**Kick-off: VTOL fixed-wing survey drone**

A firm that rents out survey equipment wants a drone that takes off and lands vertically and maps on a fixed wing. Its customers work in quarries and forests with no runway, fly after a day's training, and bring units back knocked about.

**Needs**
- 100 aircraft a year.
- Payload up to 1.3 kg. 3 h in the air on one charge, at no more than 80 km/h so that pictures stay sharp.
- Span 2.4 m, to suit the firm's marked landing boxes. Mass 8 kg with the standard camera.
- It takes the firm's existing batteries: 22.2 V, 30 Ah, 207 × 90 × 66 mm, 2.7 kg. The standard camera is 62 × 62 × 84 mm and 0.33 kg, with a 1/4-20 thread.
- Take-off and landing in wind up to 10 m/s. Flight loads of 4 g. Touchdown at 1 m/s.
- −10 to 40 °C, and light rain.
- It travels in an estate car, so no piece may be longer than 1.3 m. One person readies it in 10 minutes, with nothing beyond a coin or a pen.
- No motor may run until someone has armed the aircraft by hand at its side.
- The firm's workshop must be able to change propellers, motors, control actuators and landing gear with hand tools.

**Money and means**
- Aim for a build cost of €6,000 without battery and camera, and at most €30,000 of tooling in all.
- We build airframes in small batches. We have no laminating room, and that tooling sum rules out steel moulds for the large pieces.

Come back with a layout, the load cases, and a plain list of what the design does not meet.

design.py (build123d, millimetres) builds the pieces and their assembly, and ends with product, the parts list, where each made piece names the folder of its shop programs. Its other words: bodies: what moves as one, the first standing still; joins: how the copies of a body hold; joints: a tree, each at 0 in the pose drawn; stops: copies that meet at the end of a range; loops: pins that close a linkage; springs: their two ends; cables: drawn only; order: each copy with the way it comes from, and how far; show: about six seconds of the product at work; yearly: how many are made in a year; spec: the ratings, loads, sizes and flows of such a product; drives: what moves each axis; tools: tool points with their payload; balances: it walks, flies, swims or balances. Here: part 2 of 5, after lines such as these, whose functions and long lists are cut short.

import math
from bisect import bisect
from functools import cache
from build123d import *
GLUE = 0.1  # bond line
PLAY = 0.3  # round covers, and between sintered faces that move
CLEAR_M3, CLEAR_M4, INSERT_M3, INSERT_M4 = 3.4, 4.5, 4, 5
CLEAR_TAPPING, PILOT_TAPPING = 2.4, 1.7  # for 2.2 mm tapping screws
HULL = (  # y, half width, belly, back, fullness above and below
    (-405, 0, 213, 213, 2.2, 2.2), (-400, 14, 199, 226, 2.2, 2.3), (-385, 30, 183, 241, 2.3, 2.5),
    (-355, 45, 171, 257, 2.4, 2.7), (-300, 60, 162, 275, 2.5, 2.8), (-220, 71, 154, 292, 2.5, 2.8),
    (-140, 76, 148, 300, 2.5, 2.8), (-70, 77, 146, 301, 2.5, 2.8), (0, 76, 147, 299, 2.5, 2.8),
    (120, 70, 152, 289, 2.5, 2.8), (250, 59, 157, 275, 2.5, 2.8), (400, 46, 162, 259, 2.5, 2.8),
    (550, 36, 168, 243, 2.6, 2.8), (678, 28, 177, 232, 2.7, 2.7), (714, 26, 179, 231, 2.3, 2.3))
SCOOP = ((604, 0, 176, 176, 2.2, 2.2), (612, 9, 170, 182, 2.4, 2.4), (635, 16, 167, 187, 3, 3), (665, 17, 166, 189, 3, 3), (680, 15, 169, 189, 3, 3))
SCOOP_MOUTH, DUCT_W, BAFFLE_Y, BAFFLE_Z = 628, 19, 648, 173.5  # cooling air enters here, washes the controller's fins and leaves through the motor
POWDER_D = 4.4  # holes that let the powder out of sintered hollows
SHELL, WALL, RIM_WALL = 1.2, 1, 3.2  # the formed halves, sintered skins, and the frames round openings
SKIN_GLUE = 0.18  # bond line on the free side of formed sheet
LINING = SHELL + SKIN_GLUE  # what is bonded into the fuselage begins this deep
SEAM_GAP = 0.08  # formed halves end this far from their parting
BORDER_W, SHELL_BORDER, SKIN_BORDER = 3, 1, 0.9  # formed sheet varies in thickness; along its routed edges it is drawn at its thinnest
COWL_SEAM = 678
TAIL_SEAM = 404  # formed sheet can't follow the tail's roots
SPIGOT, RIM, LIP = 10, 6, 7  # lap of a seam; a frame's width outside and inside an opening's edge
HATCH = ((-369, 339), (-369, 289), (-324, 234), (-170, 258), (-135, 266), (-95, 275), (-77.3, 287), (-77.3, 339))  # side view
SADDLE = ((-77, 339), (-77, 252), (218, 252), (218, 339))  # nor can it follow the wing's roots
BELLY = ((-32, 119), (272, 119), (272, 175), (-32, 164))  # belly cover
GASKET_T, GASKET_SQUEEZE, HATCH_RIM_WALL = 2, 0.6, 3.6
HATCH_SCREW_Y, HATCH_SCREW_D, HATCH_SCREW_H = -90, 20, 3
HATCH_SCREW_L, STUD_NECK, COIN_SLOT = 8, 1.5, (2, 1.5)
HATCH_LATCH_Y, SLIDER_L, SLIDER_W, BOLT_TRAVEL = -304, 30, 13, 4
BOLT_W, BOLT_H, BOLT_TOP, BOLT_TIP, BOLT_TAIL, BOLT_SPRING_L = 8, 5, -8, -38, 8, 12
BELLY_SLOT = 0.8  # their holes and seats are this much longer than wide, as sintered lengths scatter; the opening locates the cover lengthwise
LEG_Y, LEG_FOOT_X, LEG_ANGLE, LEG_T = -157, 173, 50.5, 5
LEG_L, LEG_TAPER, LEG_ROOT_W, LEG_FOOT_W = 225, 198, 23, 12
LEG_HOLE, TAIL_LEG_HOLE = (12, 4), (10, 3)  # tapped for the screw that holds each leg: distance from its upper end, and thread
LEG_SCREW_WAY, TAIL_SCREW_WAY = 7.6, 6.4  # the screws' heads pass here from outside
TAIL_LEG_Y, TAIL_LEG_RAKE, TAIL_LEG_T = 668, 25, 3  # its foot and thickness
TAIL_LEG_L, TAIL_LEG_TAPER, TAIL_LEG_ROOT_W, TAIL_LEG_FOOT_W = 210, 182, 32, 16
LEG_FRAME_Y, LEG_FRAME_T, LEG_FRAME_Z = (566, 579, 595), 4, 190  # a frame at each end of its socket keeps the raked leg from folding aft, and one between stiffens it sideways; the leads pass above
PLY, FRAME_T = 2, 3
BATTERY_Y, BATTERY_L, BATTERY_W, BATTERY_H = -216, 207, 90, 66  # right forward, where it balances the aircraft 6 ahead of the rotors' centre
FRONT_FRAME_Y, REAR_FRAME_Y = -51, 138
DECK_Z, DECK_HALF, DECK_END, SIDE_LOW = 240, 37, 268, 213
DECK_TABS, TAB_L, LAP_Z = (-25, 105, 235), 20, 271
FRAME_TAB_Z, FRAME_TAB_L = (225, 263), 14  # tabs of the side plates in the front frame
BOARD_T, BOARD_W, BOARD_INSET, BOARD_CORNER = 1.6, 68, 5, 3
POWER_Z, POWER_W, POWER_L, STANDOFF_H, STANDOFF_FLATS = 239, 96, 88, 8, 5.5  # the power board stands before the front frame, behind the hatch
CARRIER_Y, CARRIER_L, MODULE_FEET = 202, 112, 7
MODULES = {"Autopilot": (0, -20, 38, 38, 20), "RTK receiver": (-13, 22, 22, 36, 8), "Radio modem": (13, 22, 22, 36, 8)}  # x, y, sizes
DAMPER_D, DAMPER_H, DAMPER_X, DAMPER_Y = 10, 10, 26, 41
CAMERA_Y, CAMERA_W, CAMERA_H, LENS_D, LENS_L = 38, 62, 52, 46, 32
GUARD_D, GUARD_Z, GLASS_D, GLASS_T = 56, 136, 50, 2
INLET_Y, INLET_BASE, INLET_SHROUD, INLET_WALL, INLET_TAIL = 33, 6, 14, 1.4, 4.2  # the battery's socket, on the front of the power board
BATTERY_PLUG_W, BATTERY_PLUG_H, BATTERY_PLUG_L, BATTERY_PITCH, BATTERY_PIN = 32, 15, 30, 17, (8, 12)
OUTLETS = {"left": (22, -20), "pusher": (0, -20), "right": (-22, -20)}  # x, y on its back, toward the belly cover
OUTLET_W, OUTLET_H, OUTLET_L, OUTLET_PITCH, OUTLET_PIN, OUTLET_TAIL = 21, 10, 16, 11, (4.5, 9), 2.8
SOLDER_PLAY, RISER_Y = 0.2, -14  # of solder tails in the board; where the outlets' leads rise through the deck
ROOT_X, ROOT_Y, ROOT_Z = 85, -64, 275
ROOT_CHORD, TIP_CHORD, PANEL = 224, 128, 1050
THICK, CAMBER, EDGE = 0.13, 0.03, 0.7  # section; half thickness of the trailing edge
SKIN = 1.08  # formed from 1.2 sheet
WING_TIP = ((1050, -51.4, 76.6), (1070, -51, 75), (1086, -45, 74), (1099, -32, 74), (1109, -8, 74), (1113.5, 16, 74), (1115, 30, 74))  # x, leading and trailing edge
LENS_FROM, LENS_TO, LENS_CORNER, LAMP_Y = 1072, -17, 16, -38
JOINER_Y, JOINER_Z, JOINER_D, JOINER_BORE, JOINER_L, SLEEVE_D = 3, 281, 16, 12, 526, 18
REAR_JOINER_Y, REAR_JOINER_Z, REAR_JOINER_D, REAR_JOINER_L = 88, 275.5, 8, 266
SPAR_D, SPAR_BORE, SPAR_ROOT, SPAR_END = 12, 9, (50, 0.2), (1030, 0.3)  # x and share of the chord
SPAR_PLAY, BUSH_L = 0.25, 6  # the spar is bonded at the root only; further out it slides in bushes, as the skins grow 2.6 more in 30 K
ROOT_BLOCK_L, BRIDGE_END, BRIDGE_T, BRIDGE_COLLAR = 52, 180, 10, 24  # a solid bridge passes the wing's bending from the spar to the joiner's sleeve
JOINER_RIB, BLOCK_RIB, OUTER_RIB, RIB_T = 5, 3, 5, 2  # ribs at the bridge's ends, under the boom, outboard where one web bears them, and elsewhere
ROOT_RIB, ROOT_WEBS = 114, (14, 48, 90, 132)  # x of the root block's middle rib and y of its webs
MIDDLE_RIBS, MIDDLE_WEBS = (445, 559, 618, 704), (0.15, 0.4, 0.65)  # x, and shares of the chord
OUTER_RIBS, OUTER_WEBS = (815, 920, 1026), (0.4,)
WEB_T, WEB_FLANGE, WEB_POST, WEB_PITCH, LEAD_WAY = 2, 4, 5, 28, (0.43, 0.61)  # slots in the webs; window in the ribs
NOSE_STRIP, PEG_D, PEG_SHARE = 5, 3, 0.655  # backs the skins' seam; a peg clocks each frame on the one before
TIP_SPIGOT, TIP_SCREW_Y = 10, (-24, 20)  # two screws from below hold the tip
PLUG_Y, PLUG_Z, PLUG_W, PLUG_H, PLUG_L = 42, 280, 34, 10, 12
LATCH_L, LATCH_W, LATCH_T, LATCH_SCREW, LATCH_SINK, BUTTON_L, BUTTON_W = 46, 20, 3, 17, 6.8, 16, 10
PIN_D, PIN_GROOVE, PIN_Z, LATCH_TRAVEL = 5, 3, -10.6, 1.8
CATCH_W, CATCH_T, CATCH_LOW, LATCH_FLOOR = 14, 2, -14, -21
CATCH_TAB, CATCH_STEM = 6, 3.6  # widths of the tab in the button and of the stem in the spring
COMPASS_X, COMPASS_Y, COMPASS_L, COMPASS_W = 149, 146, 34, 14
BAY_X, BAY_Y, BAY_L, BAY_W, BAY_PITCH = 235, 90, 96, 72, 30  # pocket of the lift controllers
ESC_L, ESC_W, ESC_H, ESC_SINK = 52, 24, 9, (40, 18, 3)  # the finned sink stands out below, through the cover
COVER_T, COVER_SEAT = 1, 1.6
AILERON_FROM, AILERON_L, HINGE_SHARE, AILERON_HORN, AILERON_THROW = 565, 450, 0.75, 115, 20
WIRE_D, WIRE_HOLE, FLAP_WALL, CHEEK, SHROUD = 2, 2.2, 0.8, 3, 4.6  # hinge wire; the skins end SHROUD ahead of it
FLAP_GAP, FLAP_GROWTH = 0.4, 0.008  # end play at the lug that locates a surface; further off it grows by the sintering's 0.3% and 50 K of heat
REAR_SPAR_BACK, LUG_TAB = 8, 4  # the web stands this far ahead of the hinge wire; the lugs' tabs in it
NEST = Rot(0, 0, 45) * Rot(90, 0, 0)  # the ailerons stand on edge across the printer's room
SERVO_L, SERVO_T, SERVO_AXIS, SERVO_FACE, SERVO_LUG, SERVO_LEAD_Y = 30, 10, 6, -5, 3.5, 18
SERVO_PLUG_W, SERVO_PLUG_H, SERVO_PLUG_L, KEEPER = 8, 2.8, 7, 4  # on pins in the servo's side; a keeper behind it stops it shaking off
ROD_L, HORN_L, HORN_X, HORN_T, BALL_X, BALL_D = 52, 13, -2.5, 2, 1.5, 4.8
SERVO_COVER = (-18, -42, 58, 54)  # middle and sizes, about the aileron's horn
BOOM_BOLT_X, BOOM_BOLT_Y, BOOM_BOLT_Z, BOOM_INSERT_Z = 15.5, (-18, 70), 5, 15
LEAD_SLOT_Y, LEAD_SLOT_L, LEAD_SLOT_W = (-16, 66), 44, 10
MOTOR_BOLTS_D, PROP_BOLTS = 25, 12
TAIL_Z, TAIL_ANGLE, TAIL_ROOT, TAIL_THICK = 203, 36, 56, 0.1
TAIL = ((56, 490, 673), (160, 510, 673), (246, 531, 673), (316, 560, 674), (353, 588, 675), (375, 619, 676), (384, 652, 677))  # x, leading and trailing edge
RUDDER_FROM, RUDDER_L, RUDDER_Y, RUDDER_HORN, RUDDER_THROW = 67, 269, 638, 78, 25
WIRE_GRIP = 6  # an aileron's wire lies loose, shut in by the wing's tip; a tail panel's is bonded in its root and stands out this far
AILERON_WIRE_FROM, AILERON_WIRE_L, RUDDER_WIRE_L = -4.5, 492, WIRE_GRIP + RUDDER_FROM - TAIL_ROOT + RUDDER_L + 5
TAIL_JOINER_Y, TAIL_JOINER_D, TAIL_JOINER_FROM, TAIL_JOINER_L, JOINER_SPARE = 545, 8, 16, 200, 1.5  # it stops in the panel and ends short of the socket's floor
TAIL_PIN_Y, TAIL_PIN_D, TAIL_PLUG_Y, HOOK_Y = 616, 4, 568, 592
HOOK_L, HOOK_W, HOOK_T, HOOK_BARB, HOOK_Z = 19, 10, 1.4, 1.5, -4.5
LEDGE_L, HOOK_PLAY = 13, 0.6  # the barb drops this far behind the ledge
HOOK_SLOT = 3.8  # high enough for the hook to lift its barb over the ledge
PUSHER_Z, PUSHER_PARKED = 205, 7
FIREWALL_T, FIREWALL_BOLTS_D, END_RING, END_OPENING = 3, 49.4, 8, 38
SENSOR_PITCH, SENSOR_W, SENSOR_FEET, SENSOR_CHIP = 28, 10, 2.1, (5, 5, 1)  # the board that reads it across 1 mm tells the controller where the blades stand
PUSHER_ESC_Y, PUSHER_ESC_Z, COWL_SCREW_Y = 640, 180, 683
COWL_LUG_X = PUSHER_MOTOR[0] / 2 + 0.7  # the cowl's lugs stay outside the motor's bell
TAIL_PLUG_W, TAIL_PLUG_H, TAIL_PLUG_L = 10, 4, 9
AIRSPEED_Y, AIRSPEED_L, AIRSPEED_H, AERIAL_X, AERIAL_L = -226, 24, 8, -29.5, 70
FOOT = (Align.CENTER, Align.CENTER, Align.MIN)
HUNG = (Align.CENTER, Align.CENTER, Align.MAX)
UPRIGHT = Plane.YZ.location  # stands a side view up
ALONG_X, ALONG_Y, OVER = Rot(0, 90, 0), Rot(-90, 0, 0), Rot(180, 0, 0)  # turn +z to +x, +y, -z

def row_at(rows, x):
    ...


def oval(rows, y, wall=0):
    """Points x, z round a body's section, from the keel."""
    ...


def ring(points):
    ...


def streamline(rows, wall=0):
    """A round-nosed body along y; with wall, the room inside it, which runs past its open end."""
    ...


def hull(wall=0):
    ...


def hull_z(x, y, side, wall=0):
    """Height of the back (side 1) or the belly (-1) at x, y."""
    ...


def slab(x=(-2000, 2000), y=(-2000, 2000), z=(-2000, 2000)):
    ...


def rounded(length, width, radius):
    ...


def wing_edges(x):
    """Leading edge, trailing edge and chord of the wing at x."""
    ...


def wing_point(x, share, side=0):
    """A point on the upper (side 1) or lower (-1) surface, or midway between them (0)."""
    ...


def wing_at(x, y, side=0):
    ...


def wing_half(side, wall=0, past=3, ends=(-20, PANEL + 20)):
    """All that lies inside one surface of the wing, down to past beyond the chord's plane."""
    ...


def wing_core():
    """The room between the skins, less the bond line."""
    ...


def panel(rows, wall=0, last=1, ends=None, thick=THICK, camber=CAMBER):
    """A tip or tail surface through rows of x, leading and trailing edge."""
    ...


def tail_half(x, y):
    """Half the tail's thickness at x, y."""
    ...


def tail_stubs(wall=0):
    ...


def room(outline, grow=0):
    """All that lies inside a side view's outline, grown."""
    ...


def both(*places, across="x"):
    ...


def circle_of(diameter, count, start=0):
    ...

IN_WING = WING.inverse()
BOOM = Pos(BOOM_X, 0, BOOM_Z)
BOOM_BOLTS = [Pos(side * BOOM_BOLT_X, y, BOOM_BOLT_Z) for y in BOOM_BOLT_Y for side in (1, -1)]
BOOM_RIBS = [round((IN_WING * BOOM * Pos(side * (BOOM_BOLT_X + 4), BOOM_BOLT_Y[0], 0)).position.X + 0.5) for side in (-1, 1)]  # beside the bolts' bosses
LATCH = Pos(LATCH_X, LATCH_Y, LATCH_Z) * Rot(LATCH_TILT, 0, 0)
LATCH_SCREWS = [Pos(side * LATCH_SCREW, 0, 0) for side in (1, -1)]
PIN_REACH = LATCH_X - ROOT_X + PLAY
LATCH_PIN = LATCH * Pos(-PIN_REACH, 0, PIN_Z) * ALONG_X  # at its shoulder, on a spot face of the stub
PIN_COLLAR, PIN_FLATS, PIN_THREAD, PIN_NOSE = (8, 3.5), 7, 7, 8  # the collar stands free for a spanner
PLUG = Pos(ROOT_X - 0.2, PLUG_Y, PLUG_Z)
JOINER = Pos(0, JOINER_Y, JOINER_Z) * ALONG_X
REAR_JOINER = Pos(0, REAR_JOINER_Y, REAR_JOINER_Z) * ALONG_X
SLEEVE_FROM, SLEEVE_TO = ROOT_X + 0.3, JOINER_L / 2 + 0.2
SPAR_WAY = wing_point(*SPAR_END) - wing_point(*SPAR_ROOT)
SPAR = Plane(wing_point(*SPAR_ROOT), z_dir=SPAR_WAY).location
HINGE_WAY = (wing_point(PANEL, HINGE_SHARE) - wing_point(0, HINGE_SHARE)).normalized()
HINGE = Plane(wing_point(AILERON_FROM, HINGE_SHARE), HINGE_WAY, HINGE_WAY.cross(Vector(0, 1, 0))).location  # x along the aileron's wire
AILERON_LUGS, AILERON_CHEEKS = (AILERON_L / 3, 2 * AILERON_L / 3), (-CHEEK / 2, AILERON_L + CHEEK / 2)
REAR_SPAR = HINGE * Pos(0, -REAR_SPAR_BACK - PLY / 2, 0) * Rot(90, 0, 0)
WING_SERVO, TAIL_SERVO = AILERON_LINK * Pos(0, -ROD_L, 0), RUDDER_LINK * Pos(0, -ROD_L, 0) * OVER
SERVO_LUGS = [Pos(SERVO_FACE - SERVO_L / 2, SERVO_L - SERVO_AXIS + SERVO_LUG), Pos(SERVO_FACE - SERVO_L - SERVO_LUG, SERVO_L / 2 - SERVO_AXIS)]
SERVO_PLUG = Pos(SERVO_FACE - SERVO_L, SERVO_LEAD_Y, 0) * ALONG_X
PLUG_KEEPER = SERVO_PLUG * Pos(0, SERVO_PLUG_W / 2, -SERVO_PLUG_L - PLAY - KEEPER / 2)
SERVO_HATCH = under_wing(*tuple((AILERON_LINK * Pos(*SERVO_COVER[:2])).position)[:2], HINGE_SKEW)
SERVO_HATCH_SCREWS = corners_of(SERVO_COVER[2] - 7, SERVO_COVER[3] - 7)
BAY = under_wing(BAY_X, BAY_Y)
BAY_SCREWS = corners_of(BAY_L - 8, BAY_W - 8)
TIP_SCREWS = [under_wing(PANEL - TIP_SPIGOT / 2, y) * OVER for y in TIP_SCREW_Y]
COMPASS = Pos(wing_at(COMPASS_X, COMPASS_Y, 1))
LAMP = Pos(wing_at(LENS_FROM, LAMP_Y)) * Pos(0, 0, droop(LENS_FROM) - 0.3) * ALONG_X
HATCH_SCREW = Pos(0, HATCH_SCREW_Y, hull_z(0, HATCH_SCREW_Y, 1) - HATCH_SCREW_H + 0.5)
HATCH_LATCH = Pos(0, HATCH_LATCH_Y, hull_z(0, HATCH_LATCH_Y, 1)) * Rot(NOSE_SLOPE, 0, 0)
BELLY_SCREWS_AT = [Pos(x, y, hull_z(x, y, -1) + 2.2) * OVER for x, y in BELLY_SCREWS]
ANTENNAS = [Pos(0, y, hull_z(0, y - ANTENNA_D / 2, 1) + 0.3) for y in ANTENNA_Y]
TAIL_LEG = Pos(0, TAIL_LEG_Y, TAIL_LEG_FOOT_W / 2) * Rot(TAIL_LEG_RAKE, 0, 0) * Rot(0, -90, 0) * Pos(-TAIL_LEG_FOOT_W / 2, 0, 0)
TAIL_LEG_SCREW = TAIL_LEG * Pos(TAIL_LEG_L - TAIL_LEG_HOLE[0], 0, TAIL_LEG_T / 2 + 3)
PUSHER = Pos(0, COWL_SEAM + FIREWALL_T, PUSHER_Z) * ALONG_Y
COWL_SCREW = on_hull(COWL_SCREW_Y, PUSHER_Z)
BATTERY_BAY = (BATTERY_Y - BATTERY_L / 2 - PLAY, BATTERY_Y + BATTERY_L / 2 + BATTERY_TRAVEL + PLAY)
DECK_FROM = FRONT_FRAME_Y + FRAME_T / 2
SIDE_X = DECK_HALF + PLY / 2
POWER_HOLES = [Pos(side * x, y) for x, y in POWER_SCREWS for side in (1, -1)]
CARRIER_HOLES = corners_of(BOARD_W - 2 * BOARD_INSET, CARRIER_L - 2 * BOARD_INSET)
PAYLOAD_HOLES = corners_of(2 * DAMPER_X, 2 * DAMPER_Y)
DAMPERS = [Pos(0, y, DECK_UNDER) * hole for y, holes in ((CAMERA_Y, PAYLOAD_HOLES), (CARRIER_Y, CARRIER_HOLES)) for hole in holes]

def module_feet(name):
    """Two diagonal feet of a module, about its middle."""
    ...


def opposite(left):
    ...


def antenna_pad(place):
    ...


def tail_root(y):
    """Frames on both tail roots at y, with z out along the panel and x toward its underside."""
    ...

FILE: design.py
def make_tail_cone():
    end = COWL_SEAM - END_RING
    sockets = ((TAIL_JOINER_Y, TAIL_JOINER_D, TAIL_ROOT - TAIL_JOINER_FROM + JOINER_SPARE), (TAIL_PIN_Y, TAIL_PIN_D, 11))
    with BuildPart() as tail:
        add(hull() & slab(y=(TAIL_SEAM, COWL_SEAM)))
        add(hull(LINING) & slab(y=(TAIL_SEAM - SPIGOT, TAIL_SEAM + 1)))
        add([streamline(SCOOP) & slab(y=(SCOOP_MOUTH, COWL_SEAM - 0.5)), *tail_stubs()])
        add((hull(WALL + GLUE) & slab(y=(COWL_SEAM - 1, COWL_SCREW_Y + 2.2), z=(PUSHER_Z - 4, PUSHER_Z + 4))) - slab((-COWL_LUG_X, COWL_LUG_X)))  # lugs of the cowl
        duct = (streamline(SCOOP, WALL) & slab(y=(SCOOP_MOUTH - 1, end - 1))) - (hull() & slab(y=(0, SCOOP_MOUTH + 2)))
        add([duct, *(stub & slab(y=(0, end - 4)) for stub in tail_stubs(WALL))], mode=Mode.SUBTRACT)
        add(hull(RIM_WALL) & slab(y=(0, TAIL_SEAM + RIM)), mode=Mode.SUBTRACT)
        add(hull(WALL) & slab(y=(TAIL_SEAM + 3, end)), mode=Mode.SUBTRACT)
        with BuildPart():
            add(slab(y=(TAIL_JOINER_Y - 0.8, TAIL_JOINER_Y + 0.8), z=(TAIL_Z + 2, 300)))  # bulkhead of the tail joiners
            add([slab(y=(y, y + LEG_FRAME_T), z=(0, LEG_FRAME_Z)) for y in LEG_FRAME_Y])  # frames of the leg's socket
            with Locations(TAIL_LEG * Pos(TAIL_LEG_L - 24, 0, 0)):
                Box(52, TAIL_LEG_ROOT_W + 4, TAIL_LEG_T + 4)  # socket of the leg
            with Locations(TAIL_LEG_SCREW * Pos(0, 0, -2)):
                Cylinder(TAIL_SCREW_WAY / 2 + 1.6, 40, align=FOOT)  # guide of its screw
            add(hull(WALL / 2), mode=Mode.INTERSECT)
            rails = slab(y=(PUSHER_ESC_Y, PUSHER_ESC_Y + ESC_L / 2 - 4), z=(0, PUSHER_ESC_Z)) - slab((-DUCT_W / 2, DUCT_W / 2))
            add(streamline(SCOOP, WALL / 2) & (rails + slab(y=(BAFFLE_Y, BAFFLE_Y + 1.5), z=(0, BAFFLE_Z))))  # the controller lies on two rails; a baffle lifts the air into its fins
            add(antenna_pad(ANTENNAS[1]))
            for y, d, deep in sockets:
                with Locations(*[root * Pos(0, 0, -1) for root in tail_root(y)]):
                    Cylinder(d / 2 + 1.8, deep + 0.5, align=HUNG)
            with Locations(*[root * Pos(0, 0, -1) for root in tail_root(RUDDER_Y)]):
                Cylinder(WIRE_D / 2 + 2, WIRE_GRIP + 1, align=HUNG)
            with Locations(*[root * Pos(0, 0, -1) for root in tail_root(TAIL_PLUG_Y)]):
                Box(8, 14, 7, align=HUNG)
            with Locations(*[root * Pos(1.55 - HOOK_Z, 0, -1) for root in tail_root(HOOK_Y)]):
                Box(2.9, HOOK_W + 4, LEDGE_L - 0.5, align=HUNG)  # ledge that the hook catches behind
        with BuildPart(mode=Mode.SUBTRACT):
            with Locations(*both(COWL_SCREW)):
                Cylinder(PILOT_TAPPING / 2, 16)
            with Locations(PUSHER * Pos(0, 0, -FIREWALL_T)):
                Cylinder(END_OPENING / 2, END_RING + 1, align=HUNG)
                with Locations((0, END_OPENING / 2, 0)):
                    Box(12, 10, END_RING + 1, align=HUNG)  # way of the motor's leads
                with Locations(*circle_of(FIREWALL_BOLTS_D, 4, 45)):
                    Cylinder(INSERT_M3 / 2, 6.5, align=HUNG)
            with Locations(Pos(0, COWL_SEAM, SCOOP[-1][2] + 2) * ALONG_Y):
                Cylinder(1.5, 2 * END_RING, align=HUNG)  # drain of the scoop
            with Locations(ANTENNAS[1]):
                Cylinder(3.25, 12)  # SMA bulkhead socket
            with Locations(TAIL_LEG * Pos(TAIL_LEG_L - 30, 0, 0)):
                Box(60, TAIL_LEG_ROOT_W + 2 * GLUE, TAIL_LEG_T + 2 * GLUE)
            with Locations(TAIL_LEG_SCREW):
                Cylinder(CLEAR_M3 / 2, 4, align=HUNG)
                Cylinder(TAIL_SCREW_WAY / 2, 40, align=FOOT)
            for y, d, deep in sockets:
                with Locations(*tail_root(y)):
                    Cylinder(d / 2 + GLUE, deep, align=HUNG)
                    Cone(d / 2, d / 2 + 1.6, 1.6)
                    Cylinder(d / 4 + 0.3, deep + 2, align=HUNG)  # lets the powder out
            with Locations(*tail_root(RUDDER_Y)):
                Cylinder(WIRE_D / 2 + 0.5, 2 * (WIRE_GRIP + PLAY))  # takes the hinge wire's end
            with Locations(*tail_root(TAIL_PLUG_Y)):
                Box(TAIL_PLUG_H + 2 * GLUE, TAIL_PLUG_W + 2 * GLUE, 20)
            with Locations(*[root * Pos(-HOOK_Z, 0, 0) for root in tail_root(HOOK_Y)]):
                with Locations((0.1 - HOOK_SLOT / 2, 0, 1)):
                    Box(HOOK_SLOT, HOOK_W + 2 * PLAY, HOOK_L + 2, align=HUNG)
                with Locations((3, 0, -LEDGE_L)):
                    Box(8, HOOK_W + 2 * PLAY, HOOK_L + 1 - LEDGE_L, align=HUNG)  # window for pressing it free
    return tail.part


def make_cowl():
    with BuildPart() as cowl:
        add(hull() & slab(y=(COWL_SEAM + GLUE, HULL[-1][0] - 0.2)))
        add(hull(WALL), mode=Mode.SUBTRACT)
        with Locations(*both(COWL_SCREW)):
            Cylinder(CLEAR_TAPPING / 2, 6, mode=Mode.SUBTRACT)
    return cowl.part


def make_hatch():
    with BuildPart() as hatch:
        add((hull() & room(HATCH)) - hull(WALL))
        with Locations(HATCH_SCREW):
            with Locations((0, 0, -1.5)):
                Cylinder(HATCH_SCREW_D / 2 + 1.6, 2.9, align=FOOT)
            Cylinder(HATCH_SCREW_D / 2 + PLAY, 6, align=FOOT, mode=Mode.SUBTRACT)
            Cylinder(CLEAR_M4 / 2, 6, mode=Mode.SUBTRACT)
        with Locations(HATCH_LATCH):  # guide of the bolt and its spring
            end, start = BOLT_TAIL + BOLT_SPRING_L, -16
            with Locations((0, (start + end + 2) / 2, -0.9)):
                Box(BOLT_W + 3, end + 2 - start, BOLT_H - BOLT_TOP + 0.5, align=HUNG)
            with Locations((0, end - 30, BOLT_TOP - BOLT_H / 2)):
                Box(BOLT_W + 2 * 0.2, 60, BOLT_H + 2 * 0.2, mode=Mode.SUBTRACT)
            with Locations((0, BOLT_TRAVEL / 2, -4)):
                Box(4.4, 8 + BOLT_TRAVEL + 0.1, 10, mode=Mode.SUBTRACT)
    return hatch.part


def make_hatch_bolt():
    low = BOLT_TOP - BOLT_H
    with BuildPart() as bolt:
        with BuildSketch(Plane.YZ):
            Polygon((BOLT_TIP, BOLT_TOP), (BOLT_TIP, BOLT_TOP - 1), (BOLT_TIP + 4, low), (BOLT_TAIL, low), (BOLT_TAIL, BOLT_TOP), align=None)
        extrude(amount=BOLT_W / 2, both=True)
        with Locations(Pos(0, BOLT_TAIL, BOLT_TOP - BOLT_H / 2) * ALONG_Y):
            Cylinder(1.6, 4, align=FOOT)  # seat of the spring
        with Locations((0, 0, BOLT_TOP)):
            Box(4 + GLUE, 8 + GLUE, 4, align=HUNG, mode=Mode.SUBTRACT)
    return bolt.part


def make_hatch_slider():
    with BuildPart() as slider:
        with BuildSketch(Plane.XY.offset(0.2)):
            RectangleRounded(SLIDER_W, SLIDER_L, 4)
        extrude(amount=2.2)
        fillet(slider.edges().group_by(Axis.Z)[-1], 1)
        with Locations((0, 0, 2.4)):
            with GridLocations(0, 4, 1, 5):
                Box(SLIDER_W, 1.4, 1.2, mode=Mode.SUBTRACT)  # grip for a thumb
        with Locations((0, 0, 0.2)):
            Box(4, 8, 4.15 - BOLT_TOP, align=HUNG)
    return slider.part


def make_hatch_screw():
    with BuildPart() as screw:
        Cylinder(HATCH_SCREW_D / 2, HATCH_SCREW_H, align=FOOT)
        chamfer(screw.edges().group_by(Axis.Z)[-1], 0.5)
        with BuildSketch(Plane.XZ):  # M4, with its relief
            Polygon((0, 0), (0, -HATCH_SCREW_L), (1.5, -HATCH_SCREW_L), (2, 0.5 - HATCH_SCREW_L), (2, -STUD_NECK), (1.5, -STUD_NECK), (1.5, 0), align=None)
        revolve(axis=Axis.Z)
        with Locations((0, 0, HATCH_SCREW_H)):
            Box(2 * HATCH_SCREW_D, *COIN_SLOT, align=HUNG, mode=Mode.SUBTRACT)
    return screw.part


def make_hatch_gasket():
    with BuildPart() as gasket:
        add((hull(WALL - GASKET_SQUEEZE) & room(HATCH, -1)) - room(HATCH, 1 - LIP) - hull(WALL + GASKET_T - GASKET_SQUEEZE))
        with Locations(HATCH_SCREW):
            Cylinder(HATCH_SCREW_D / 2 + 2, 10, mode=Mode.SUBTRACT)
    return gasket.part


def make_belly_cover():
    with BuildPart() as cover:
        add((hull() & room(BELLY)) - hull(SHELL))
        with Locations(*BELLY_SCREWS_AT):
            with Locations((0, 0, -1.5)):
                Cylinder(4.5, 3.2, align=FOOT)
        with BuildSketch(*BELLY_SCREWS_AT):
            SlotCenterToCenter(BELLY_SLOT, 6.4, rotation=90)  # room for the screws' heads
        extrude(amount=6, mode=Mode.SUBTRACT)
        with BuildSketch(*BELLY_SCREWS_AT):
            SlotCenterToCenter(BELLY_SLOT, CLEAR_M3, rotation=90)
        extrude(amount=3, both=True, mode=Mode.SUBTRACT)
        with Locations((0, CAMERA_Y, GUARD_Z)):
            Cylinder(GUARD_D / 2 + GLUE, 40, align=FOOT, mode=Mode.SUBTRACT)
    return cover.part


def make_lens_guard():
    with BuildPart() as guard:
        Cylinder(GUARD_D / 2, 18, align=FOOT)
        chamfer(guard.edges().group_by(Axis.Z)[0], 1)
        Cylinder(LENS_D / 2 - 1, 4, mode=Mode.SUBTRACT)
        with Locations((0, 0, 1.5)):
            Cylinder(GLASS_D / 2 + 1, 20, align=FOOT, mode=Mode.SUBTRACT)
    return guard.part


def blade_leg(length, taper, root, foot, thick, hole):
    with BuildPart() as leg:
        with BuildSketch():
            Polygon((foot / 2, -foot / 2), (taper, -root / 2), (length, -root / 2), (length, root / 2), (taper, root / 2), (foot / 2, foot / 2), align=None)
            with Locations((foot / 2, 0)):
                Circle(foot / 2)
            with Locations((length - hole[0], 0)):
                Circle(hole[1] / 2, mode=Mode.SUBTRACT)  # M4 in the front legs, M3 in the tail leg
        extrude(amount=thick / 2, both=True)
    return leg.part


def make_front_leg():
    return blade_leg(LEG_L, LEG_TAPER, LEG_ROOT_W, LEG_FOOT_W, LEG_T, LEG_HOLE)


def make_tail_leg():
    return blade_leg(TAIL_LEG_L, TAIL_LEG_TAPER, TAIL_LEG_ROOT_W, TAIL_LEG_FOOT_W, TAIL_LEG_T, TAIL_LEG_HOLE)


def make_firewall():
    with BuildPart() as wall:
        with BuildSketch():
            Circle(MOTOR_BOLTS_D / 2 + 4.5)
            for angle in (45, -45):
                SlotCenterToCenter(FIREWALL_BOLTS_D, 7.6, rotation=angle)
            Circle(6, mode=Mode.SUBTRACT)
            with Locations(*circle_of(MOTOR_BOLTS_D, 4), *circle_of(FIREWALL_BOLTS_D, 4, 45)):
                Circle(CLEAR_M3 / 2, mode=Mode.SUBTRACT)
            with Locations(*circle_of(SENSOR_PITCH, 2, 45)):
                Circle(1.25, mode=Mode.SUBTRACT)  # M2.5
        extrude(amount=-FIREWALL_T)
    return wall.part


# ---------------------------------------------------------------- frames, trays and boards


def make_front_frame():
    with BuildPart() as frame:
        with BuildSketch():
            add(Face(ring(oval(HULL, FRONT_FRAME_Y + FRAME_T / 2, LINING))))
            with Locations((0, 197)):
                RectangleRounded(2 * DECK_HALF - 10, 72, 12, mode=Mode.SUBTRACT)
            with Locations((55, 221), (-55, 221)):
                SlotOverall(64, 20, rotation=90, mode=Mode.SUBTRACT)
            with Locations((0, 257)):
                RectangleRounded(2 * DECK_HALF - 18, 22, 8, mode=Mode.SUBTRACT)
            with Locations(*[Pos(0, POWER_Z) * hole for hole in POWER_HOLES]):
                Circle(CLEAR_M3 / 2, mode=Mode.SUBTRACT)
            with Locations(*[(side * SIDE_X, z) for side in (1, -1) for z in FRAME_TAB_Z]):
                Rectangle(PLY + 2 * GLUE, FRAME_TAB_L + 2 * GLUE, mode=Mode.SUBTRACT)
        extrude(amount=FRAME_T / 2, both=True)
    return frame.part


def make_rear_frame():
    with BuildPart() as frame:
        with BuildSketch():
            add(Face(ring(oval(HULL, REAR_FRAME_Y + FRAME_T / 2, LINING))))
            with Locations((0, LAP_Z)):
                Rectangle(2 * (DECK_HALF + PLY + GLUE), 200, align=(Align.CENTER, Align.MAX), mode=Mode.SUBTRACT)
            Rectangle(200, 2 * 191, mode=Mode.SUBTRACT)  # open below, over the belly cover
            with Locations((53, 223), (-53, 223)):
                SlotOverall(44, 13, rotation=90, mode=Mode.SUBTRACT)
        extrude(amount=FRAME_T / 2, both=True)
    return frame.part


def make_side_plate():
    back = [(y, hull_z(DECK_HALF + PLY, y, 1, SHELL + GLUE)) for y in (DECK_FROM, -20, 10, 50, 90, 130, 170, SADDLE[2][0] - 8)]
    with BuildPart() as plate:
        with BuildSketch():
            with BuildLine():
                Spline(*back)
                Polyline(back[-1], (back[-1][0] + 4, back[-1][1] - 6), (DECK_END, DECK_Z + 10), (DECK_END, DECK_Z - 10), (REAR_FRAME_Y, SIDE_LOW), (DECK_FROM, SIDE_LOW), back[0])
            make_face()
            with Locations(*[(FRONT_FRAME_Y, z) for z in FRAME_TAB_Z]):
                Rectangle(FRAME_T, FRAME_TAB_L)
            with Locations(*[(y, DECK_Z) for y in DECK_TABS]):
                Rectangle(TAB_L + 2 * GLUE, PLY + 2 * GLUE, mode=Mode.SUBTRACT)
            with Locations((REAR_FRAME_Y, LAP_Z + 20)):
                Rectangle(FRAME_T + 2 * GLUE, 40, mode=Mode.SUBTRACT)
            for y, z, d in ((JOINER_Y, JOINER_Z, JOINER_D), (REAR_JOINER_Y, REAR_JOINER_Z, REAR_JOINER_D)):
                with Locations((y, z)):
                    Circle(d / 2 + GLUE, mode=Mode.SUBTRACT)
            for y, z, length, height in ((PLUG_Y + 2, 265, 52, 30), (-25, 261, 26, 24), (113, 257, 26, 20), (180, 255, 50, 16), (-8, 225, 56, 13), (70, 225, 70, 13)):
                with Locations((y, z)):
                    RectangleRounded(length, height, 6, mode=Mode.SUBTRACT)
        extrude(amount=PLY / 2, both=True)
    return plate.part


def make_deck():
    with BuildPart() as deck:
        with BuildSketch():
            with Locations((0, (DECK_FROM + DECK_END) / 2)):
                Rectangle(2 * DECK_HALF, DECK_END - DECK_FROM)
            with Locations(*[(0, y) for y in DECK_TABS]):
                Rectangle(2 * (DECK_HALF + PLY), TAB_L)
            for y, width, length in ((RISER_Y - 11, 64, 30), (CAMERA_Y, 44, 66), (116, 52, 50), (CARRIER_Y, 44, 76)):
                with Locations((0, y)):
                    RectangleRounded(width, length, 5, mode=Mode.SUBTRACT)
            with Locations(*[(p.position.X, p.position.Y) for p in DAMPERS]):
                Circle(CLEAR_M3 / 2, mode=Mode.SUBTRACT)
        extrude(amount=PLY / 2, both=True)
    return deck.part


def make_battery_tray():
    front, rear, half = BATTERY_BAY[0] - BATTERY_Y + GLUE, BATTERY_BAY[1] - BATTERY_Y - GLUE, BATTERY_W / 2
    edge = [(half - 5, front), (half, front + 25), (half, rear)]  # it narrows with the nose
    with BuildPart() as tray:
        with BuildSketch() as outline:
            Polygon(*edge, *((-x, y) for x, y in edge[::-1]), align=None)
            fillet(outline.vertices(), 6)
            with Locations((0, 83), (0, -72)):
                with GridLocations(42, 0, 2, 1):
                    RectangleRounded(28, 30, 6, mode=Mode.SUBTRACT)
            with Locations((0, AIRSPEED_Y - BATTERY_Y - 2)):
                RectangleRounded(32, AIRSPEED_L + 18, 4, mode=Mode.SUBTRACT)  # the sensor is changed through here
        extrude(amount=FRAME_T)
    return tray.part


def make_payload_plate():
    with BuildPart() as plate:
        with BuildSketch():
            RectangleRounded(2 * DAMPER_X + 12, 2 * DAMPER_Y + 12, 6)
            Circle(3.3, mode=Mode.SUBTRACT)  # 1/4-20 camera screw
            with Locations(*PAYLOAD_HOLES):
                Circle(CLEAR_M3 / 2, mode=Mode.SUBTRACT)
            with GridLocations(0, 54, 1, 2):
                RectangleRounded(34, 24, 6, mode=Mode.SUBTRACT)
        extrude(amount=1, both=True)
    return plate.part


def make_power_board():
    with BuildPart() as board:
        with BuildSketch():
            RectangleRounded(POWER_W, POWER_L, BOARD_CORNER)
            with Locations(*POWER_HOLES):
                Circle(1.6, mode=Mode.SUBTRACT)
            with Locations((0, INLET_Y)):
                with GridLocations(BATTERY_PITCH, 0, 2, 1):
                    Circle((INLET_TAIL + SOLDER_PLAY) / 2, mode=Mode.SUBTRACT)
            with Locations(*OUTLETS.values()):
                with GridLocations(0, OUTLET_PITCH, 1, 2):
                    Circle((OUTLET_TAIL + SOLDER_PLAY) / 2, mode=Mode.SUBTRACT)
        extrude(amount=BOARD_T)
    return board.part


def make_carrier_board():
    with BuildPart() as board:
        with BuildSketch():
            RectangleRounded(BOARD_W, CARRIER_L, BOARD_CORNER)
            with Locations(*CARRIER_HOLES):
                Circle(1.6, mode=Mode.SUBTRACT)
            with Locations(*[Pos(*MODULES[name][:2]) * foot for name in MODULES for foot in module_feet(name)]):
                Circle(1.35, mode=Mode.SUBTRACT)
        extrude(amount=BOARD_T)
    return board.part


# ---------------------------------------------------------------- control surfaces

def flap_outline(radius, chord, drop, wall=0):
    """Section of a control surface about its hinge: a round nose, and flat faces to the trailing edge."""
    edge = EDGE / 2 if wall else EDGE
    reach = chord * (radius - wall - edge) / (radius - EDGE)
    radius -= wall
    points = [(0, radius), (reach, drop * reach / chord + edge), (reach, drop * reach / chord - edge), (0, -radius)]
    return points, radius


def flap_body(sections, wall=0):
    wires = []
    for x, *sizes in sections:
        points, radius = flap_outline(*sizes, wall)
        corners = [Vector(x, y, z) for y, z in points]
        wires.append(Wire([*(Edge.make_line(a, b) for a, b in zip(corners, corners[1:])), Edge.make_three_point_arc(corners[-1], (x, -radius, 0), corners[0])]))
    return Solid.make_loft(wires, ruled=True)


def end_play(x, lugs):
    return round(FLAP_GAP + FLAP_GROWTH * abs(x - lugs[0]), 1)


def flap(section, length, horn, lugs):
    """A hollow control surface along its hinge wire, with ribs, notches for the fixed lugs, and a horn below."""
    sections = [section(end_play(0, lugs)), section(length - end_play(length, lugs))]
    (start, radius, chord, _), (end, *_) = sections
    notches = {x: CHEEK / 2 + end_play(x, lugs) for x in lugs}
    ribs = sorted([start + 1.5, end - 1.5, horn + HORN_X - HORN_T / 2, *lugs])
    with BuildPart() as part:
        add(flap_body(sections))
        with BuildPart(mode=Mode.SUBTRACT):
            add(flap_body(sections, FLAP_WALL))
            for x in ribs:
                half = notches.get(x, CHEEK / 2) + 2.6
                add(slab((x - half, x + half), (-20, 8 if x in lugs else 100)), mode=Mode.SUBTRACT)
        with BuildSketch(Plane.YZ.offset(horn + HORN_X)):
            Polygon((-2.6, -HORN_L), (2.4, -HORN_L - 1), (15, -1.5), (1.8, -1.5), (1.8, -radius + 0.6), (-0.6, -radius + 0.2), align=None)
            with Locations((0, -HORN_L)):
                Circle(2.8)
                Circle(1.1, mode=Mode.SUBTRACT)
        extrude(amount=-2 * HORN_T)
        add(slab((horn + HORN_X - 3 * HORN_T, horn + HORN_X - HORN_T), z=(-30, 3 - HORN_L)), mode=Mode.SUBTRACT)  # seat of the ball's nut
        with BuildPart(mode=Mode.SUBTRACT):
            with Locations(Pos(start - 1, 0, 0) * ALONG_X):
                Cylinder(WIRE_HOLE / 2, end - start + 2, align=FOOT)
                with Locations((0, chord / 5, 0)):
                    Cylinder(POWDER_D / 2, end - start + 2, align=FOOT)
            for x, half in notches.items():
                add(slab((x - half, x + half), (-20, 5)))
            faces = [start, end, *(x + side * (notches.get(x, CHEEK / 2) + 2.6) for x in ribs for side in (1, -1)), *(x + side * half for x, half in notches.items() for side in (1, -1))]
            with BuildSketch(Plane.XZ):  # the wire is led into every rib
                with Locations(*[(x, 0) for x in faces if start <= x <= end]):
                    Polygon((-1, 0), (1, 0), (1, WIRE_D / 2), (0, WIRE_D / 2 + 0.8), (-1, WIRE_D / 2), align=None)
            revolve(axis=Axis.X)
    return part.part


def aileron_section(along):
    x = (HINGE * Pos(along, 0, 0)).position.X
    chord = wing_edges(x)[2]
    radius = (wing_point(x, HINGE_SHARE, 1) - wing_point(x, HINGE_SHARE, -1)).length / 2
    edge = (HINGE.inverse() * Pos(wing_point(x + (1 - HINGE_SHARE) * chord * -HINGE_WAY.Y, 1))).position
    return along, radius, edge.Y, edge.Z


def rudder_section(along):
    x = RUDDER_FROM + along
    return along, tail_half(x, RUDDER_Y), row_at(TAIL, x)[1] - RUDDER_Y, 0


@cache
def make_left_aileron():
    with BuildPart() as aileron:
        add(flap(aileron_section, AILERON_L, AILERON_HORN, AILERON_LUGS).moved(NEST))
    return aileron.part


def make_right_aileron():
    return opposite(make_left_aileron())


@cache
def make_left_ruddervator():
    return flap(rudder_section, RUDDER_L, RUDDER_HORN, (RUDDER_L / 2,))


def make_right_ruddervator():
    return opposite(make_left_ruddervator())


def hinge_wire(length):
    with BuildPart() as wire:
        Cylinder(WIRE_D / 2, length, align=FOOT)
    return wire.part


def make_aileron_wire():
    return hinge_wire(AILERON_WIRE_L)


def make_rudder_wire():
    return hinge_wire(RUDDER_WIRE_L)


# ---------------------------------------------------------------- wing

def flat_on(place, shape):
    """A flat shape as seen from above, when drawn at a place on the wing."""
    plane = Plane(place)
    return shape.moved(Pos(plane.origin.X, plane.origin.Y) * Rot(0, 0, math.degrees(math.atan2(plane.x_dir.Y, plane.x_dir.X))))


def skin_windows(side, compass=False):
    """What is routed out of the upper (side 1) or lower (-1) skin, seen from above."""
    windows = [flat_on(HINGE * Pos(AILERON_L / 2, 30 - SHROUD, 0), rounded(AILERON_L, 60, 2.5))]
    if side > 0:
        windows.append(flat_on(IN_WING * LATCH * Pos(-5, 0, 0), rounded(LATCH_L + 10 + 1, LATCH_W + 1, 3)))
        return windows + [flat_on(COMPASS, rounded(COMPASS_L - 6, COMPASS_W - 5, 4))] * compass
    return windows + [
        flat_on(BAY, rounded(BAY_L + 1, BAY_W + 1, 4)), flat_on(SERVO_HATCH, rounded(SERVO_COVER[2] + 1, SERVO_COVER[3] + 1, 4)),
        *(flat_on(IN_WING * BOOM * Pos(-2, y, 12), rounded(LEAD_SLOT_W + 6, LEAD_SLOT_L + 6, 4)) for y in LEAD_SLOT_Y),
        *(flat_on(IN_WING * BOOM * bolt * Pos(0, 0, 8), Face(Wire.make_circle(2.75))) for bolt in BOOM_BOLTS)]


@cache
def skin(side, compass=False):
    with BuildPart() as part:
        add(wing_half(side) & slab((PLAY, PANEL - SKIN_GLUE), z=sorted((side * SEAM_GAP, side * 50))))
        add(wing_half(side, SKIN, 6), mode=Mode.SUBTRACT)
        extrude(skin_windows(side, compass), amount=30, both=True, mode=Mode.SUBTRACT)
        with BuildPart(mode=Mode.SUBTRACT):
            extrude([Face(window.outer_wire().offset_2d(BORDER_W)) for window in skin_windows(side, compass)], amount=30, both=True)
            add(wing_half(side, SKIN_BORDER, 6), mode=Mode.INTERSECT)
        if side < 0:
            with Locations(*TIP_SCREWS):
                Cylinder(CLEAR_TAPPING / 2, 6, mode=Mode.SUBTRACT)
    return part.part


def make_left_upper_skin():
    return skin(1, compass=True)


def make_left_lower_skin():
    return skin(-1)


def make_right_upper_skin():
    return opposite(skin(1))


def make_right_lower_skin():
    return opposite(skin(-1))


def crossing(line, x):
    """Where the z axis of a frame in the wing passes station x: y and z."""
    plane = Plane(line)
    point = plane.origin + plane.z_dir * ((x - plane.origin.X) / plane.z_dir.X)
    return point.Y, point.Z


def lightening(x, first, last, margin=3):
    """A window in a rib at x, between two shares of the chord."""
    shares = [first + (last - first) * k / 2 for k in range(3)]
    inset = SKIN + margin
    corners = [wing_point(x, share, side) - Vector(0, 0, side * inset) for side, row in ((-1, shares), (1, shares[::-1])) for share in row]
    face = Face(Wire.make_polygon([(p.Y, p.Z) for p in corners]))
    ends = face.vertices().sort_by(Axis.X)
    return face.fillet_2d(2, [*ends[:2], *ends[-2:]])

def rib(x, thick=RIB_T, window=LEAD_WAY):
    """A rib with a window for the leads, before it is trimmed to the skins."""
    with BuildPart() as part:
        add(slab((x - thick / 2, x + thick / 2), (-100, 250), (-30, 30)))
        with BuildSketch(Plane.YZ.offset(x)):
            add(lightening(x, *window))
        extrude(amount=thick, both=True, mode=Mode.SUBTRACT)
    return part.part


def web(start, end):
    """A slotted web between two points of the plan, before it is trimmed to the skins."""
    start, run = Vector(start.X, start.Y), Vector(end.X - start.X, end.Y - start.Y)
    count = round(run.length / WEB_PITCH)
    with BuildPart() as part:
        with BuildSketch(Plane(start, run, run.cross(Vector(0, 0, 1)))):
            Rectangle(run.length, 60, align=(Align.MIN, Align.CENTER))
            for k in range(count):
                x, y, _ = start + run * (k + 0.5) / count
                low, high = (wing_at(x, y, side).Z for side in (-1, 1))
                with Locations((run.length * (k + 0.5) / count, (low + high) / 2)):
                    SlotOverall(run.length / count - WEB_POST, round(high - low - 2 * (SKIN + WEB_FLANGE)), mode=Mode.SUBTRACT)
        extrude(amount=WEB_T / 2, both=True)
    return part.part


def nose_strip(start, end):
    with BuildPart() as strip:
        with BuildSketch():
            Polygon((start, -100), (end, -100), *((x, wing_edges(x)[0] + NOSE_STRIP) for x in (end, start)), align=None)
        extrude(amount=30, both=True)
    return strip.part


def on_spar(x):
    return SPAR * Pos(0, 0, (x - SPAR_ROOT[0]) / SPAR_WAY.normalized().X)


def peg(x):
    """Where the frames that meet at x are clocked, with z outboard."""
    return Pos(wing_point(x, PEG_SHARE)) * ALONG_X


def wing_frame(ribs, webs, clear=(), last=False):
    """Ribs with bushes for the spar, webs between them, and the nose strip. In the bays that clear numbers there is only the foremost web."""
    thick = [OUTER_RIB if x >= MIDDLE_RIBS[-1] else RIB_T for x in ribs]
    start, end = ribs[0] - thick[0] / 2, ribs[-1] + thick[-1] / 2
    bushes = [min(max(x - BUSH_L / 2, start - 1), end + 1 - BUSH_L) for x in ribs]
    with BuildPart() as frame:
        add([nose_strip(start, end), *map(rib, ribs, thick)])
        add([web(*(wing_point(x, share) for x in bay)) for k, bay in enumerate(zip(ribs, ribs[1:])) for share in (webs[:1] if k in clear else webs)])
        with Locations(*map(on_spar, bushes)):
            Cylinder(SPAR_D / 2 + 1.5, BUSH_L, align=FOOT)
        add(wing_core() & slab((start, end)), mode=Mode.INTERSECT)
        with Locations(peg(start)):
            Cylinder(PEG_D / 2, RIB_T, align=HUNG)
        with BuildPart(mode=Mode.SUBTRACT):
            with Locations(HINGE):  # room of the rear spar and the aileron
                add(slab((-CHEEK - GLUE, 600), (-REAR_SPAR_BACK - PLY - 2 * GLUE, 100), (-30, 30)))
            with Locations(SPAR):
                Cylinder((SPAR_D + SPAR_PLAY) / 2, PANEL, align=FOOT)
            with Locations(*[on_spar(max(x, start)) for x in bushes]):
                Cone(SPAR_D / 2 + 1.4, SPAR_D / 2 - 0.2, 1.6)  # lead-in
            if not last:
                with Locations(peg(end)):
                    Cylinder(PEG_D / 2 + GLUE, 2 * OUTER_RIB + 1)
    return frame.part


@cache
def make_left_middle_frame():
    return wing_frame((BOOM_RIBS[1] + (BLOCK_RIB + RIB_T) / 2 + GLUE, *MIDDLE_RIBS), MIDDLE_WEBS, clear=(3,))


def make_right_middle_frame():
    return opposite(make_left_middle_frame())


@cache
def make_left_outer_frame():
    return wing_frame((MIDDLE_RIBS[-1] + OUTER_RIB + GLUE, *OUTER_RIBS), OUTER_WEBS, last=True)


def make_right_outer_frame():
    return opposite(make_left_outer_frame())


def between_skins(place):
    """The room between the skins where a frame's xy plane cuts it, in that frame."""
    return wing_core().moved(place.inverse()) & Face.make_rect(2 * PANEL, 2 * PANEL)


def make_rear_spar():
    with BuildPart() as spar:
        with BuildSketch():
            Rectangle(AILERON_L, 40, align=(Align.MIN, Align.CENTER))
            add(between_skins(REAR_SPAR * Pos(0, 0, -PLY / 2)), mode=Mode.INTERSECT)
            with Locations(*[(x, 0) for x in AILERON_LUGS]):
                Rectangle(CHEEK + 2 * GLUE, LUG_TAB + 2 * GLUE, mode=Mode.SUBTRACT)
        extrude(amount=PLY / 2, both=True)
    return spar.part


def cheek(x):
    """Closes one end of the aileron's recess, and holds the wire."""
    with BuildPart() as part:
        with BuildSketch():
            with Locations((-REAR_SPAR_BACK - PLY, 0)):
                Rectangle(24, 40, align=(Align.MIN, Align.CENTER))
            add(between_skins(HINGE * Pos(x, 0, 0) * UPRIGHT), mode=Mode.INTERSECT)
            Circle(WIRE_HOLE / 2, mode=Mode.SUBTRACT)
        extrude(amount=CHEEK / 2, both=True)
    return part.part


def make_inner_cheek():
    return cheek(AILERON_CHEEKS[0])


def make_outer_cheek():
    return cheek(AILERON_CHEEKS[1])


def make_hinge_lug():
    with BuildPart() as lug:
        with BuildSketch():
            Polygon((-REAR_SPAR_BACK, -3.6), (0, -2.8), (0, 2.8), (-REAR_SPAR_BACK, 3.6), align=None)
            Circle(2.8)
            with Locations((-REAR_SPAR_BACK, 0)):
                Rectangle(2 * PLY, LUG_TAB)
            Circle(WIRE_HOLE / 2, mode=Mode.SUBTRACT)
        extrude(amount=CHEEK / 2, both=True)
    return lug.part


@cache
def make_left_root_block():
    latch, sleeve, end = IN_WING * LATCH, IN_WING * JOINER, BOOM_RIBS[0] - BLOCK_RIB / 2 - GLUE
    ribs = ((ROOT_BLOCK_L - JOINER_RIB / 2, JOINER_RIB), (ROOT_RIB, RIB_T), (BRIDGE_END - JOINER_RIB / 2, JOINER_RIB), (end - RIB_T / 2, RIB_T))
    bridge = (ROOT_BLOCK_L - 1, BRIDGE_END - 1)
    with BuildPart() as block:
        add([slab((0, 2.5)), nose_strip(0, end), *(rib(x, thick, (0.42, 0.62) if x < BAY_X else (0.36, 0.62)) for x, thick in ribs)])
        add([web(Vector(a, y), Vector(b, y)) for (a, _), (b, _) in zip(ribs, ribs[1:]) for y in ROOT_WEBS])
        with BuildSketch(Plane.XY.offset(crossing(SPAR, ROOT_RIB)[1])):
            Polygon(*((x, crossing(SPAR, x)[0]) for x in bridge), *((x, crossing(sleeve, x)[0]) for x in bridge[::-1]), align=None)
        extrude(amount=BRIDGE_T / 2, both=True)
        for x in (bridge[0], bridge[1] - BRIDGE_COLLAR):
            with Locations(on_spar(x)):
                Cylinder(SPAR_D / 2 + 2, BRIDGE_COLLAR, align=FOOT)
            with Locations(sleeve * Pos(0, 0, ROOT_X + x)):
                Cylinder(SLEEVE_D / 2 + 3, BRIDGE_COLLAR, align=FOOT)
        with Locations(latch):
            Box(LATCH_L + 12, LATCH_W + 5, 2 * LATCH_T + 3)
            Box(LATCH_L + 12, 8.4, 29)
            Box(9, CATCH_W + 4, 50)
        with Locations(IN_WING * LATCH_PIN):
            Cylinder(PIN_COLLAR[0] / 2 + 2, PIN_COLLAR[1] + 3, align=FOOT)
        with Locations(IN_WING * REAR_JOINER * Pos(0, 0, ROOT_X - 1)):
            Cylinder(REAR_JOINER_D / 2 + 1.5, ROOT_BLOCK_L, align=FOOT)
        with Locations(IN_WING * PLUG * Pos(5, 0, 0)):
            Box(12, PLUG_W + 4, PLUG_H + 4)
        add(wing_core() & slab((0, end)), mode=Mode.INTERSECT)
        with BuildPart(mode=Mode.SUBTRACT):
            with Locations(latch):
                with Locations((-5, 0, -LATCH_T)):
                    Box(LATCH_L + 10 + 2 * PLAY, LATCH_W + 2 * PLAY, 10, align=FOOT)  # seat of the cover
                Box(BUTTON_L + 1, BUTTON_W + 1, LATCH_T + LATCH_TRAVEL + 0.5, align=HUNG)
                Box(CATCH_T + 0.4, CATCH_W + 0.4, LATCH_TRAVEL - CATCH_LOW, align=HUNG)
                Cylinder(3.1, -LATCH_FLOOR, align=HUNG)
                with Locations(*LATCH_SCREWS):
                    Cylinder(INSERT_M3 / 2, LATCH_T + 3.7, align=HUNG)
            with Locations(IN_WING * LATCH_PIN):
                Cylinder(PIN_D / 2 + 0.15, PIN_REACH + 10, align=FOOT)
                Cylinder(PIN_COLLAR[0] / 2 + 0.4, PIN_COLLAR[1] + 0.4, align=FOOT)
                with Locations((0, 0, PIN_COLLAR[1] + 0.4)):
                    Cone(PIN_COLLAR[0] / 2 + 0.4, PIN_D / 2, 1.8, align=FOOT)
            with Locations(SPAR):
                Cylinder(SPAR_D / 2 + GLUE, end, align=FOOT)
            with Locations(on_spar(BRIDGE_END), on_spar(end)):
                Cone(SPAR_D / 2 - 0.2, SPAR_D / 2 + 1.4, 1.6)  # lead-in
            with Locations(sleeve):
                Cylinder(SLEEVE_D / 2 + GLUE, SLEEVE_TO, align=FOOT)
                Cylinder(JOINER_D / 2 + PLAY, ROOT_X + BRIDGE_END + 1, align=FOOT)
            with Locations(BAY):
                Box(BAY_L + 9, BAY_W + 9, 8.4)  # room of the controllers' frame
            with Locations(peg(end)):
                Cylinder(PEG_D / 2 + GLUE, 2 * RIB_T + 1)
            with Locations(IN_WING * REAR_JOINER):
                Cylinder(REAR_JOINER_D / 2 + GLUE, REAR_JOINER_L / 2 + 0.2, align=FOOT)
                Cylinder(POWDER_D / 2, ROOT_X + ROOT_BLOCK_L + 2, align=FOOT)
                with Locations((0, 0, ROOT_X)):
                    Cone(REAR_JOINER_D / 2 + 1.6, REAR_JOINER_D / 2, 1.6)
            with Locations(IN_WING * PLUG):
                Box(30, PLUG_W + 2 * GLUE, PLUG_H + 2 * GLUE)
    return block.part


def make_right_root_block():
    return opposite(make_left_root_block())


@cache
def make_left_boom_block():
    bolts = [IN_WING * BOOM * bolt * Pos(0, 0, -BOOM_BOLT_Z) for bolt in BOOM_BOLTS]
    inner, outer = BOOM_RIBS
    start, end = inner - BLOCK_RIB / 2, outer + BLOCK_RIB / 2
    rear = round(bolts[-1].position.Y) + 0.5
    with BuildPart() as block:
        add([rib(inner, BLOCK_RIB, (0.36, 0.62)), rib(outer, BLOCK_RIB), nose_strip(start, end)])
        add(slab((inner, outer), (rear - BLOCK_RIB / 2, rear + BLOCK_RIB / 2)))  # ties the rear bolts together
        with Locations(on_spar(inner)):
            Cylinder(SPAR_D / 2 + 1.5, outer - inner, align=FOOT)
        with Locations(*bolts):
            Cylinder(4.6, 45, align=FOOT)
        add(wing_core() & slab((200, 400)), mode=Mode.INTERSECT)
        with Locations(peg(start)):
            Cylinder(PEG_D / 2, RIB_T, align=HUNG)
        with Locations(peg(end)):
            Cylinder(PEG_D / 2 + GLUE, 2 * BLOCK_RIB + 1, mode=Mode.SUBTRACT)
        with Locations(SPAR):
            Cylinder((SPAR_D + SPAR_PLAY) / 2, 400, align=FOOT, mode=Mode.SUBTRACT)
        with Locations(on_spar(start)):
            Cone(SPAR_D / 2 + 1.4, SPAR_D / 2 - 0.2, 1.6, mode=Mode.SUBTRACT)  # lead-in
        for bolt in bolts:
            with Locations(bolt):
                Cylinder(INSERT_M4 / 2, BOOM_INSERT_Z + 8, align=FOOT, mode=Mode.SUBTRACT)
    return block.part


def make_right_boom_block():
    return opposite(make_left_boom_block())


@cache
def make_left_controller_frame():
    with BuildPart() as frame:
        with Locations(BAY):
            Box(BAY_L + 8, BAY_W + 8, 3.6, align=FOOT)
            with Locations(*BAY_SCREWS):
                Cylinder(3, 8.5, align=FOOT)
        add(wing_core(), mode=Mode.INTERSECT)
        with BuildPart(mode=Mode.SUBTRACT):
            with BuildSketch(Plane(BAY).offset(COVER_SEAT)):
                RectangleRounded(BAY_L + 1, BAY_W + 1, 4)
            extrude(amount=-5)
            with BuildSketch(Plane(BAY)):
                RectangleRounded(BAY_L - 12, BAY_W - 15, 4)
            extrude(amount=6)
            with Locations(BAY):
                with Locations(*BAY_SCREWS):
                    Cylinder(PILOT_TAPPING / 2, 9, align=FOOT)
    return frame.part


def make_right_controller_frame():
    return opposite(make_left_controller_frame())


@cache
def make_left_servo_frame():
    with BuildPart() as frame:
        with Locations(SERVO_HATCH):
            Box(SERVO_COVER[2] + 8, SERVO_COVER[3] + 6, 3.4, align=FOOT)
            with Locations(*SERVO_HATCH_SCREWS):
                Cylinder(2.8, 7.5, align=FOOT)
        with Locations(WING_SERVO):  # a wall round two sides of the servo carries its lugs
            add(slab((SERVO_FACE - SERVO_L - 7, SERVO_FACE - 8), (0, SERVO_L - SERVO_AXIS + 7), (-20, 20)))
        add(wing_core(), mode=Mode.INTERSECT)
        with BuildPart(mode=Mode.SUBTRACT):
            with BuildSketch(Plane(SERVO_HATCH).offset(COVER_SEAT)):
                RectangleRounded(SERVO_COVER[2] + 1, SERVO_COVER[3] + 1, 4)
            extrude(amount=-5)
            with Locations(SERVO_HATCH):
                with Locations(*SERVO_HATCH_SCREWS):
                    Cylinder(PILOT_TAPPING / 2, 9, align=FOOT)
            with Locations(WING_SERVO):
                add(slab((SERVO_FACE - SERVO_L - PLAY, BALL_X + 4), (-SERVO_AXIS - PLAY, SERVO_L - SERVO_AXIS + PLAY), (-20, 20)))
                with Locations(SERVO_PLUG * Pos(-SERVO_PLUG_H, 0, 0)):
                    Box(20, SERVO_PLUG_W + 1, 2 * SERVO_PLUG_L + 4, align=(Align.MIN, Align.CENTER, Align.CENTER))  # the servo comes out with its plug on
                with Locations(*SERVO_LUGS):
                    Cylinder(PILOT_TAPPING / 2, 30)
                    with Locations((0, 0, 1)):
                        Box(7, 7, 20, align=HUNG)
        with Locations(WING_SERVO * PLUG_KEEPER):
            Box(KEEPER, KEEPER, KEEPER)
            with Locations((0, KEEPER / 2 + 1, KEEPER / 2)):
                Box(KEEPER, KEEPER, 2 * KEEPER)
    return frame.part


def make_right_servo_frame():
    return opposite(make_left_servo_frame())


def make_servo_cover():
    slot = (SERVO_HATCH.inverse() * WING_SERVO).position
    with BuildPart() as cover:
        with BuildSketch():
            RectangleRounded(*SERVO_COVER[2:], 3.5)
            with Locations(*SERVO_HATCH_SCREWS):
                Circle(CLEAR_TAPPING / 2, mode=Mode.SUBTRACT)
            with Locations((slot.X - 1.5, slot.Y + 3)):
                RectangleRounded(13, 27, 2, mode=Mode.SUBTRACT)
        extrude(amount=COVER_T / 2, both=True)
    return cover.part


def make_controller_cover():
    with BuildPart() as cover:
        with BuildSketch():
            RectangleRounded(BAY_L, BAY_W, 3.5)
            with Locations(*BAY_SCREWS):
                Circle(CLEAR_TAPPING / 2, mode=Mode.SUBTRACT)
            with GridLocations(0, BAY_PITCH, 1, 2):
                RectangleRounded(ESC_SINK[0] + 1, ESC_SINK[1] + 1, 1, mode=Mode.SUBTRACT)
        extrude(amount=COVER_T / 2, both=True)
    return cover.part


def lens_room(grow):
    """The lens's outline, grown, right through the tip."""
    outline = rounded(100 + 2 * grow, 100 + 2 * grow, LENS_CORNER + grow).moved(Pos(LENS_FROM + 50, LENS_TO - 50, -20))
    return Solid.extrude(outline, (0, 0, 40))


@cache
def make_left_wing_tip():
    with BuildPart() as tip:
        add(panel(WING_TIP))
        add(wing_core() & slab((PANEL - TIP_SPIGOT, PANEL + 1), (-100, 30)))
        with BuildPart(mode=Mode.SUBTRACT):
            add(panel(WING_TIP, WALL, 0.85, (PANEL + 2, WING_TIP[-4][0])))
            add(lens_room(1.5), mode=Mode.SUBTRACT)
        with BuildPart(mode=Mode.SUBTRACT):
            add(lens_room(0))
            with BuildSketch(Plane.YZ.offset(PANEL - TIP_SPIGOT - 1)):
                add(lightening(PANEL, 0.07, 0.58, 1.5))
            extrude(amount=TIP_SPIGOT + 4)
            with Locations(*TIP_SCREWS):
                Cylinder(3, 20, align=HUNG, mode=Mode.SUBTRACT)
                Cylinder(PILOT_TAPPING / 2, 8, align=HUNG)
            with Locations(LAMP):
                Cylinder(2.55, 6)
    return tip.part


def make_right_wing_tip():
    return opposite(make_left_wing_tip())


@cache
def make_left_lens():
    with BuildPart() as lens:
        add(panel(WING_TIP) & lens_room(-GLUE))
        with Locations(LAMP):
            Cylinder(3.4, 9.4, align=FOOT, mode=Mode.SUBTRACT)
    return lens.part


def make_right_lens():
    return opposite(make_left_lens())


def make_compass_cap():
    with BuildPart() as cap:
        with BuildSketch(Plane(COMPASS).offset(-4)):
            SlotOverall(COMPASS_L, COMPASS_W)
        extrude(amount=8)
        add(wing_half(1, -0.9), mode=Mode.INTERSECT)
        add(wing_half(1, -0.05), mode=Mode.SUBTRACT)
        with BuildSketch(Plane(COMPASS).offset(-3)):
            RectangleRounded(COMPASS_L - 7, COMPASS_W - 6, 3.5)
        extrude(amount=3.4)
    return cap.part


def make_latch_cover():
    with BuildPart() as cover:
        with BuildSketch():
            RectangleRounded(LATCH_L, LATCH_W, 3)
            RectangleRounded(BUTTON_L + 2 * PLAY, BUTTON_W + 2 * PLAY, 2 + PLAY, mode=Mode.SUBTRACT)
        extrude(amount=-LATCH_T)
        with Locations(*LATCH_SCREWS):
            CounterSinkHole(CLEAR_M3 / 2, LATCH_SINK / 2, counter_sink_angle=90)  # ISO 10642
    return cover.part


def make_latch_catch():
    """The window plate: x across the wing's root, y up, as it lies in the latch."""
    with BuildPart() as catch:
        with BuildSketch():
            for width, top, low in ((CATCH_W, -LATCH_T, CATCH_LOW), (CATCH_TAB, -1.2, -LATCH_T), (CATCH_STEM, CATCH_LOW, CATCH_LOW - 3)):
                with Locations((0, (top + low) / 2)):
                    Rectangle(width, top - low)
            with Locations((0, PIN_Z - PIN_GROOVE / 2 - 0.05 + 3.2)):
                SlotOverall(6.4, PIN_D + 0.4, rotation=90, mode=Mode.SUBTRACT)
        extrude(amount=CATCH_T / 2, both=True)
    return catch.part


def make_latch_button():
    with BuildPart() as button:
        with BuildSketch():
            RectangleRounded(BUTTON_L, BUTTON_W, 2)
        extrude(amount=-LATCH_T)
        chamfer(button.edges().group_by(Axis.Z)[-1], 0.4)
        with Locations((0, 0, -1.1)):
            Box(CATCH_T + 2 * GLUE, CATCH_TAB + 2 * GLUE, 5, align=HUNG, mode=Mode.SUBTRACT)
    return button.part
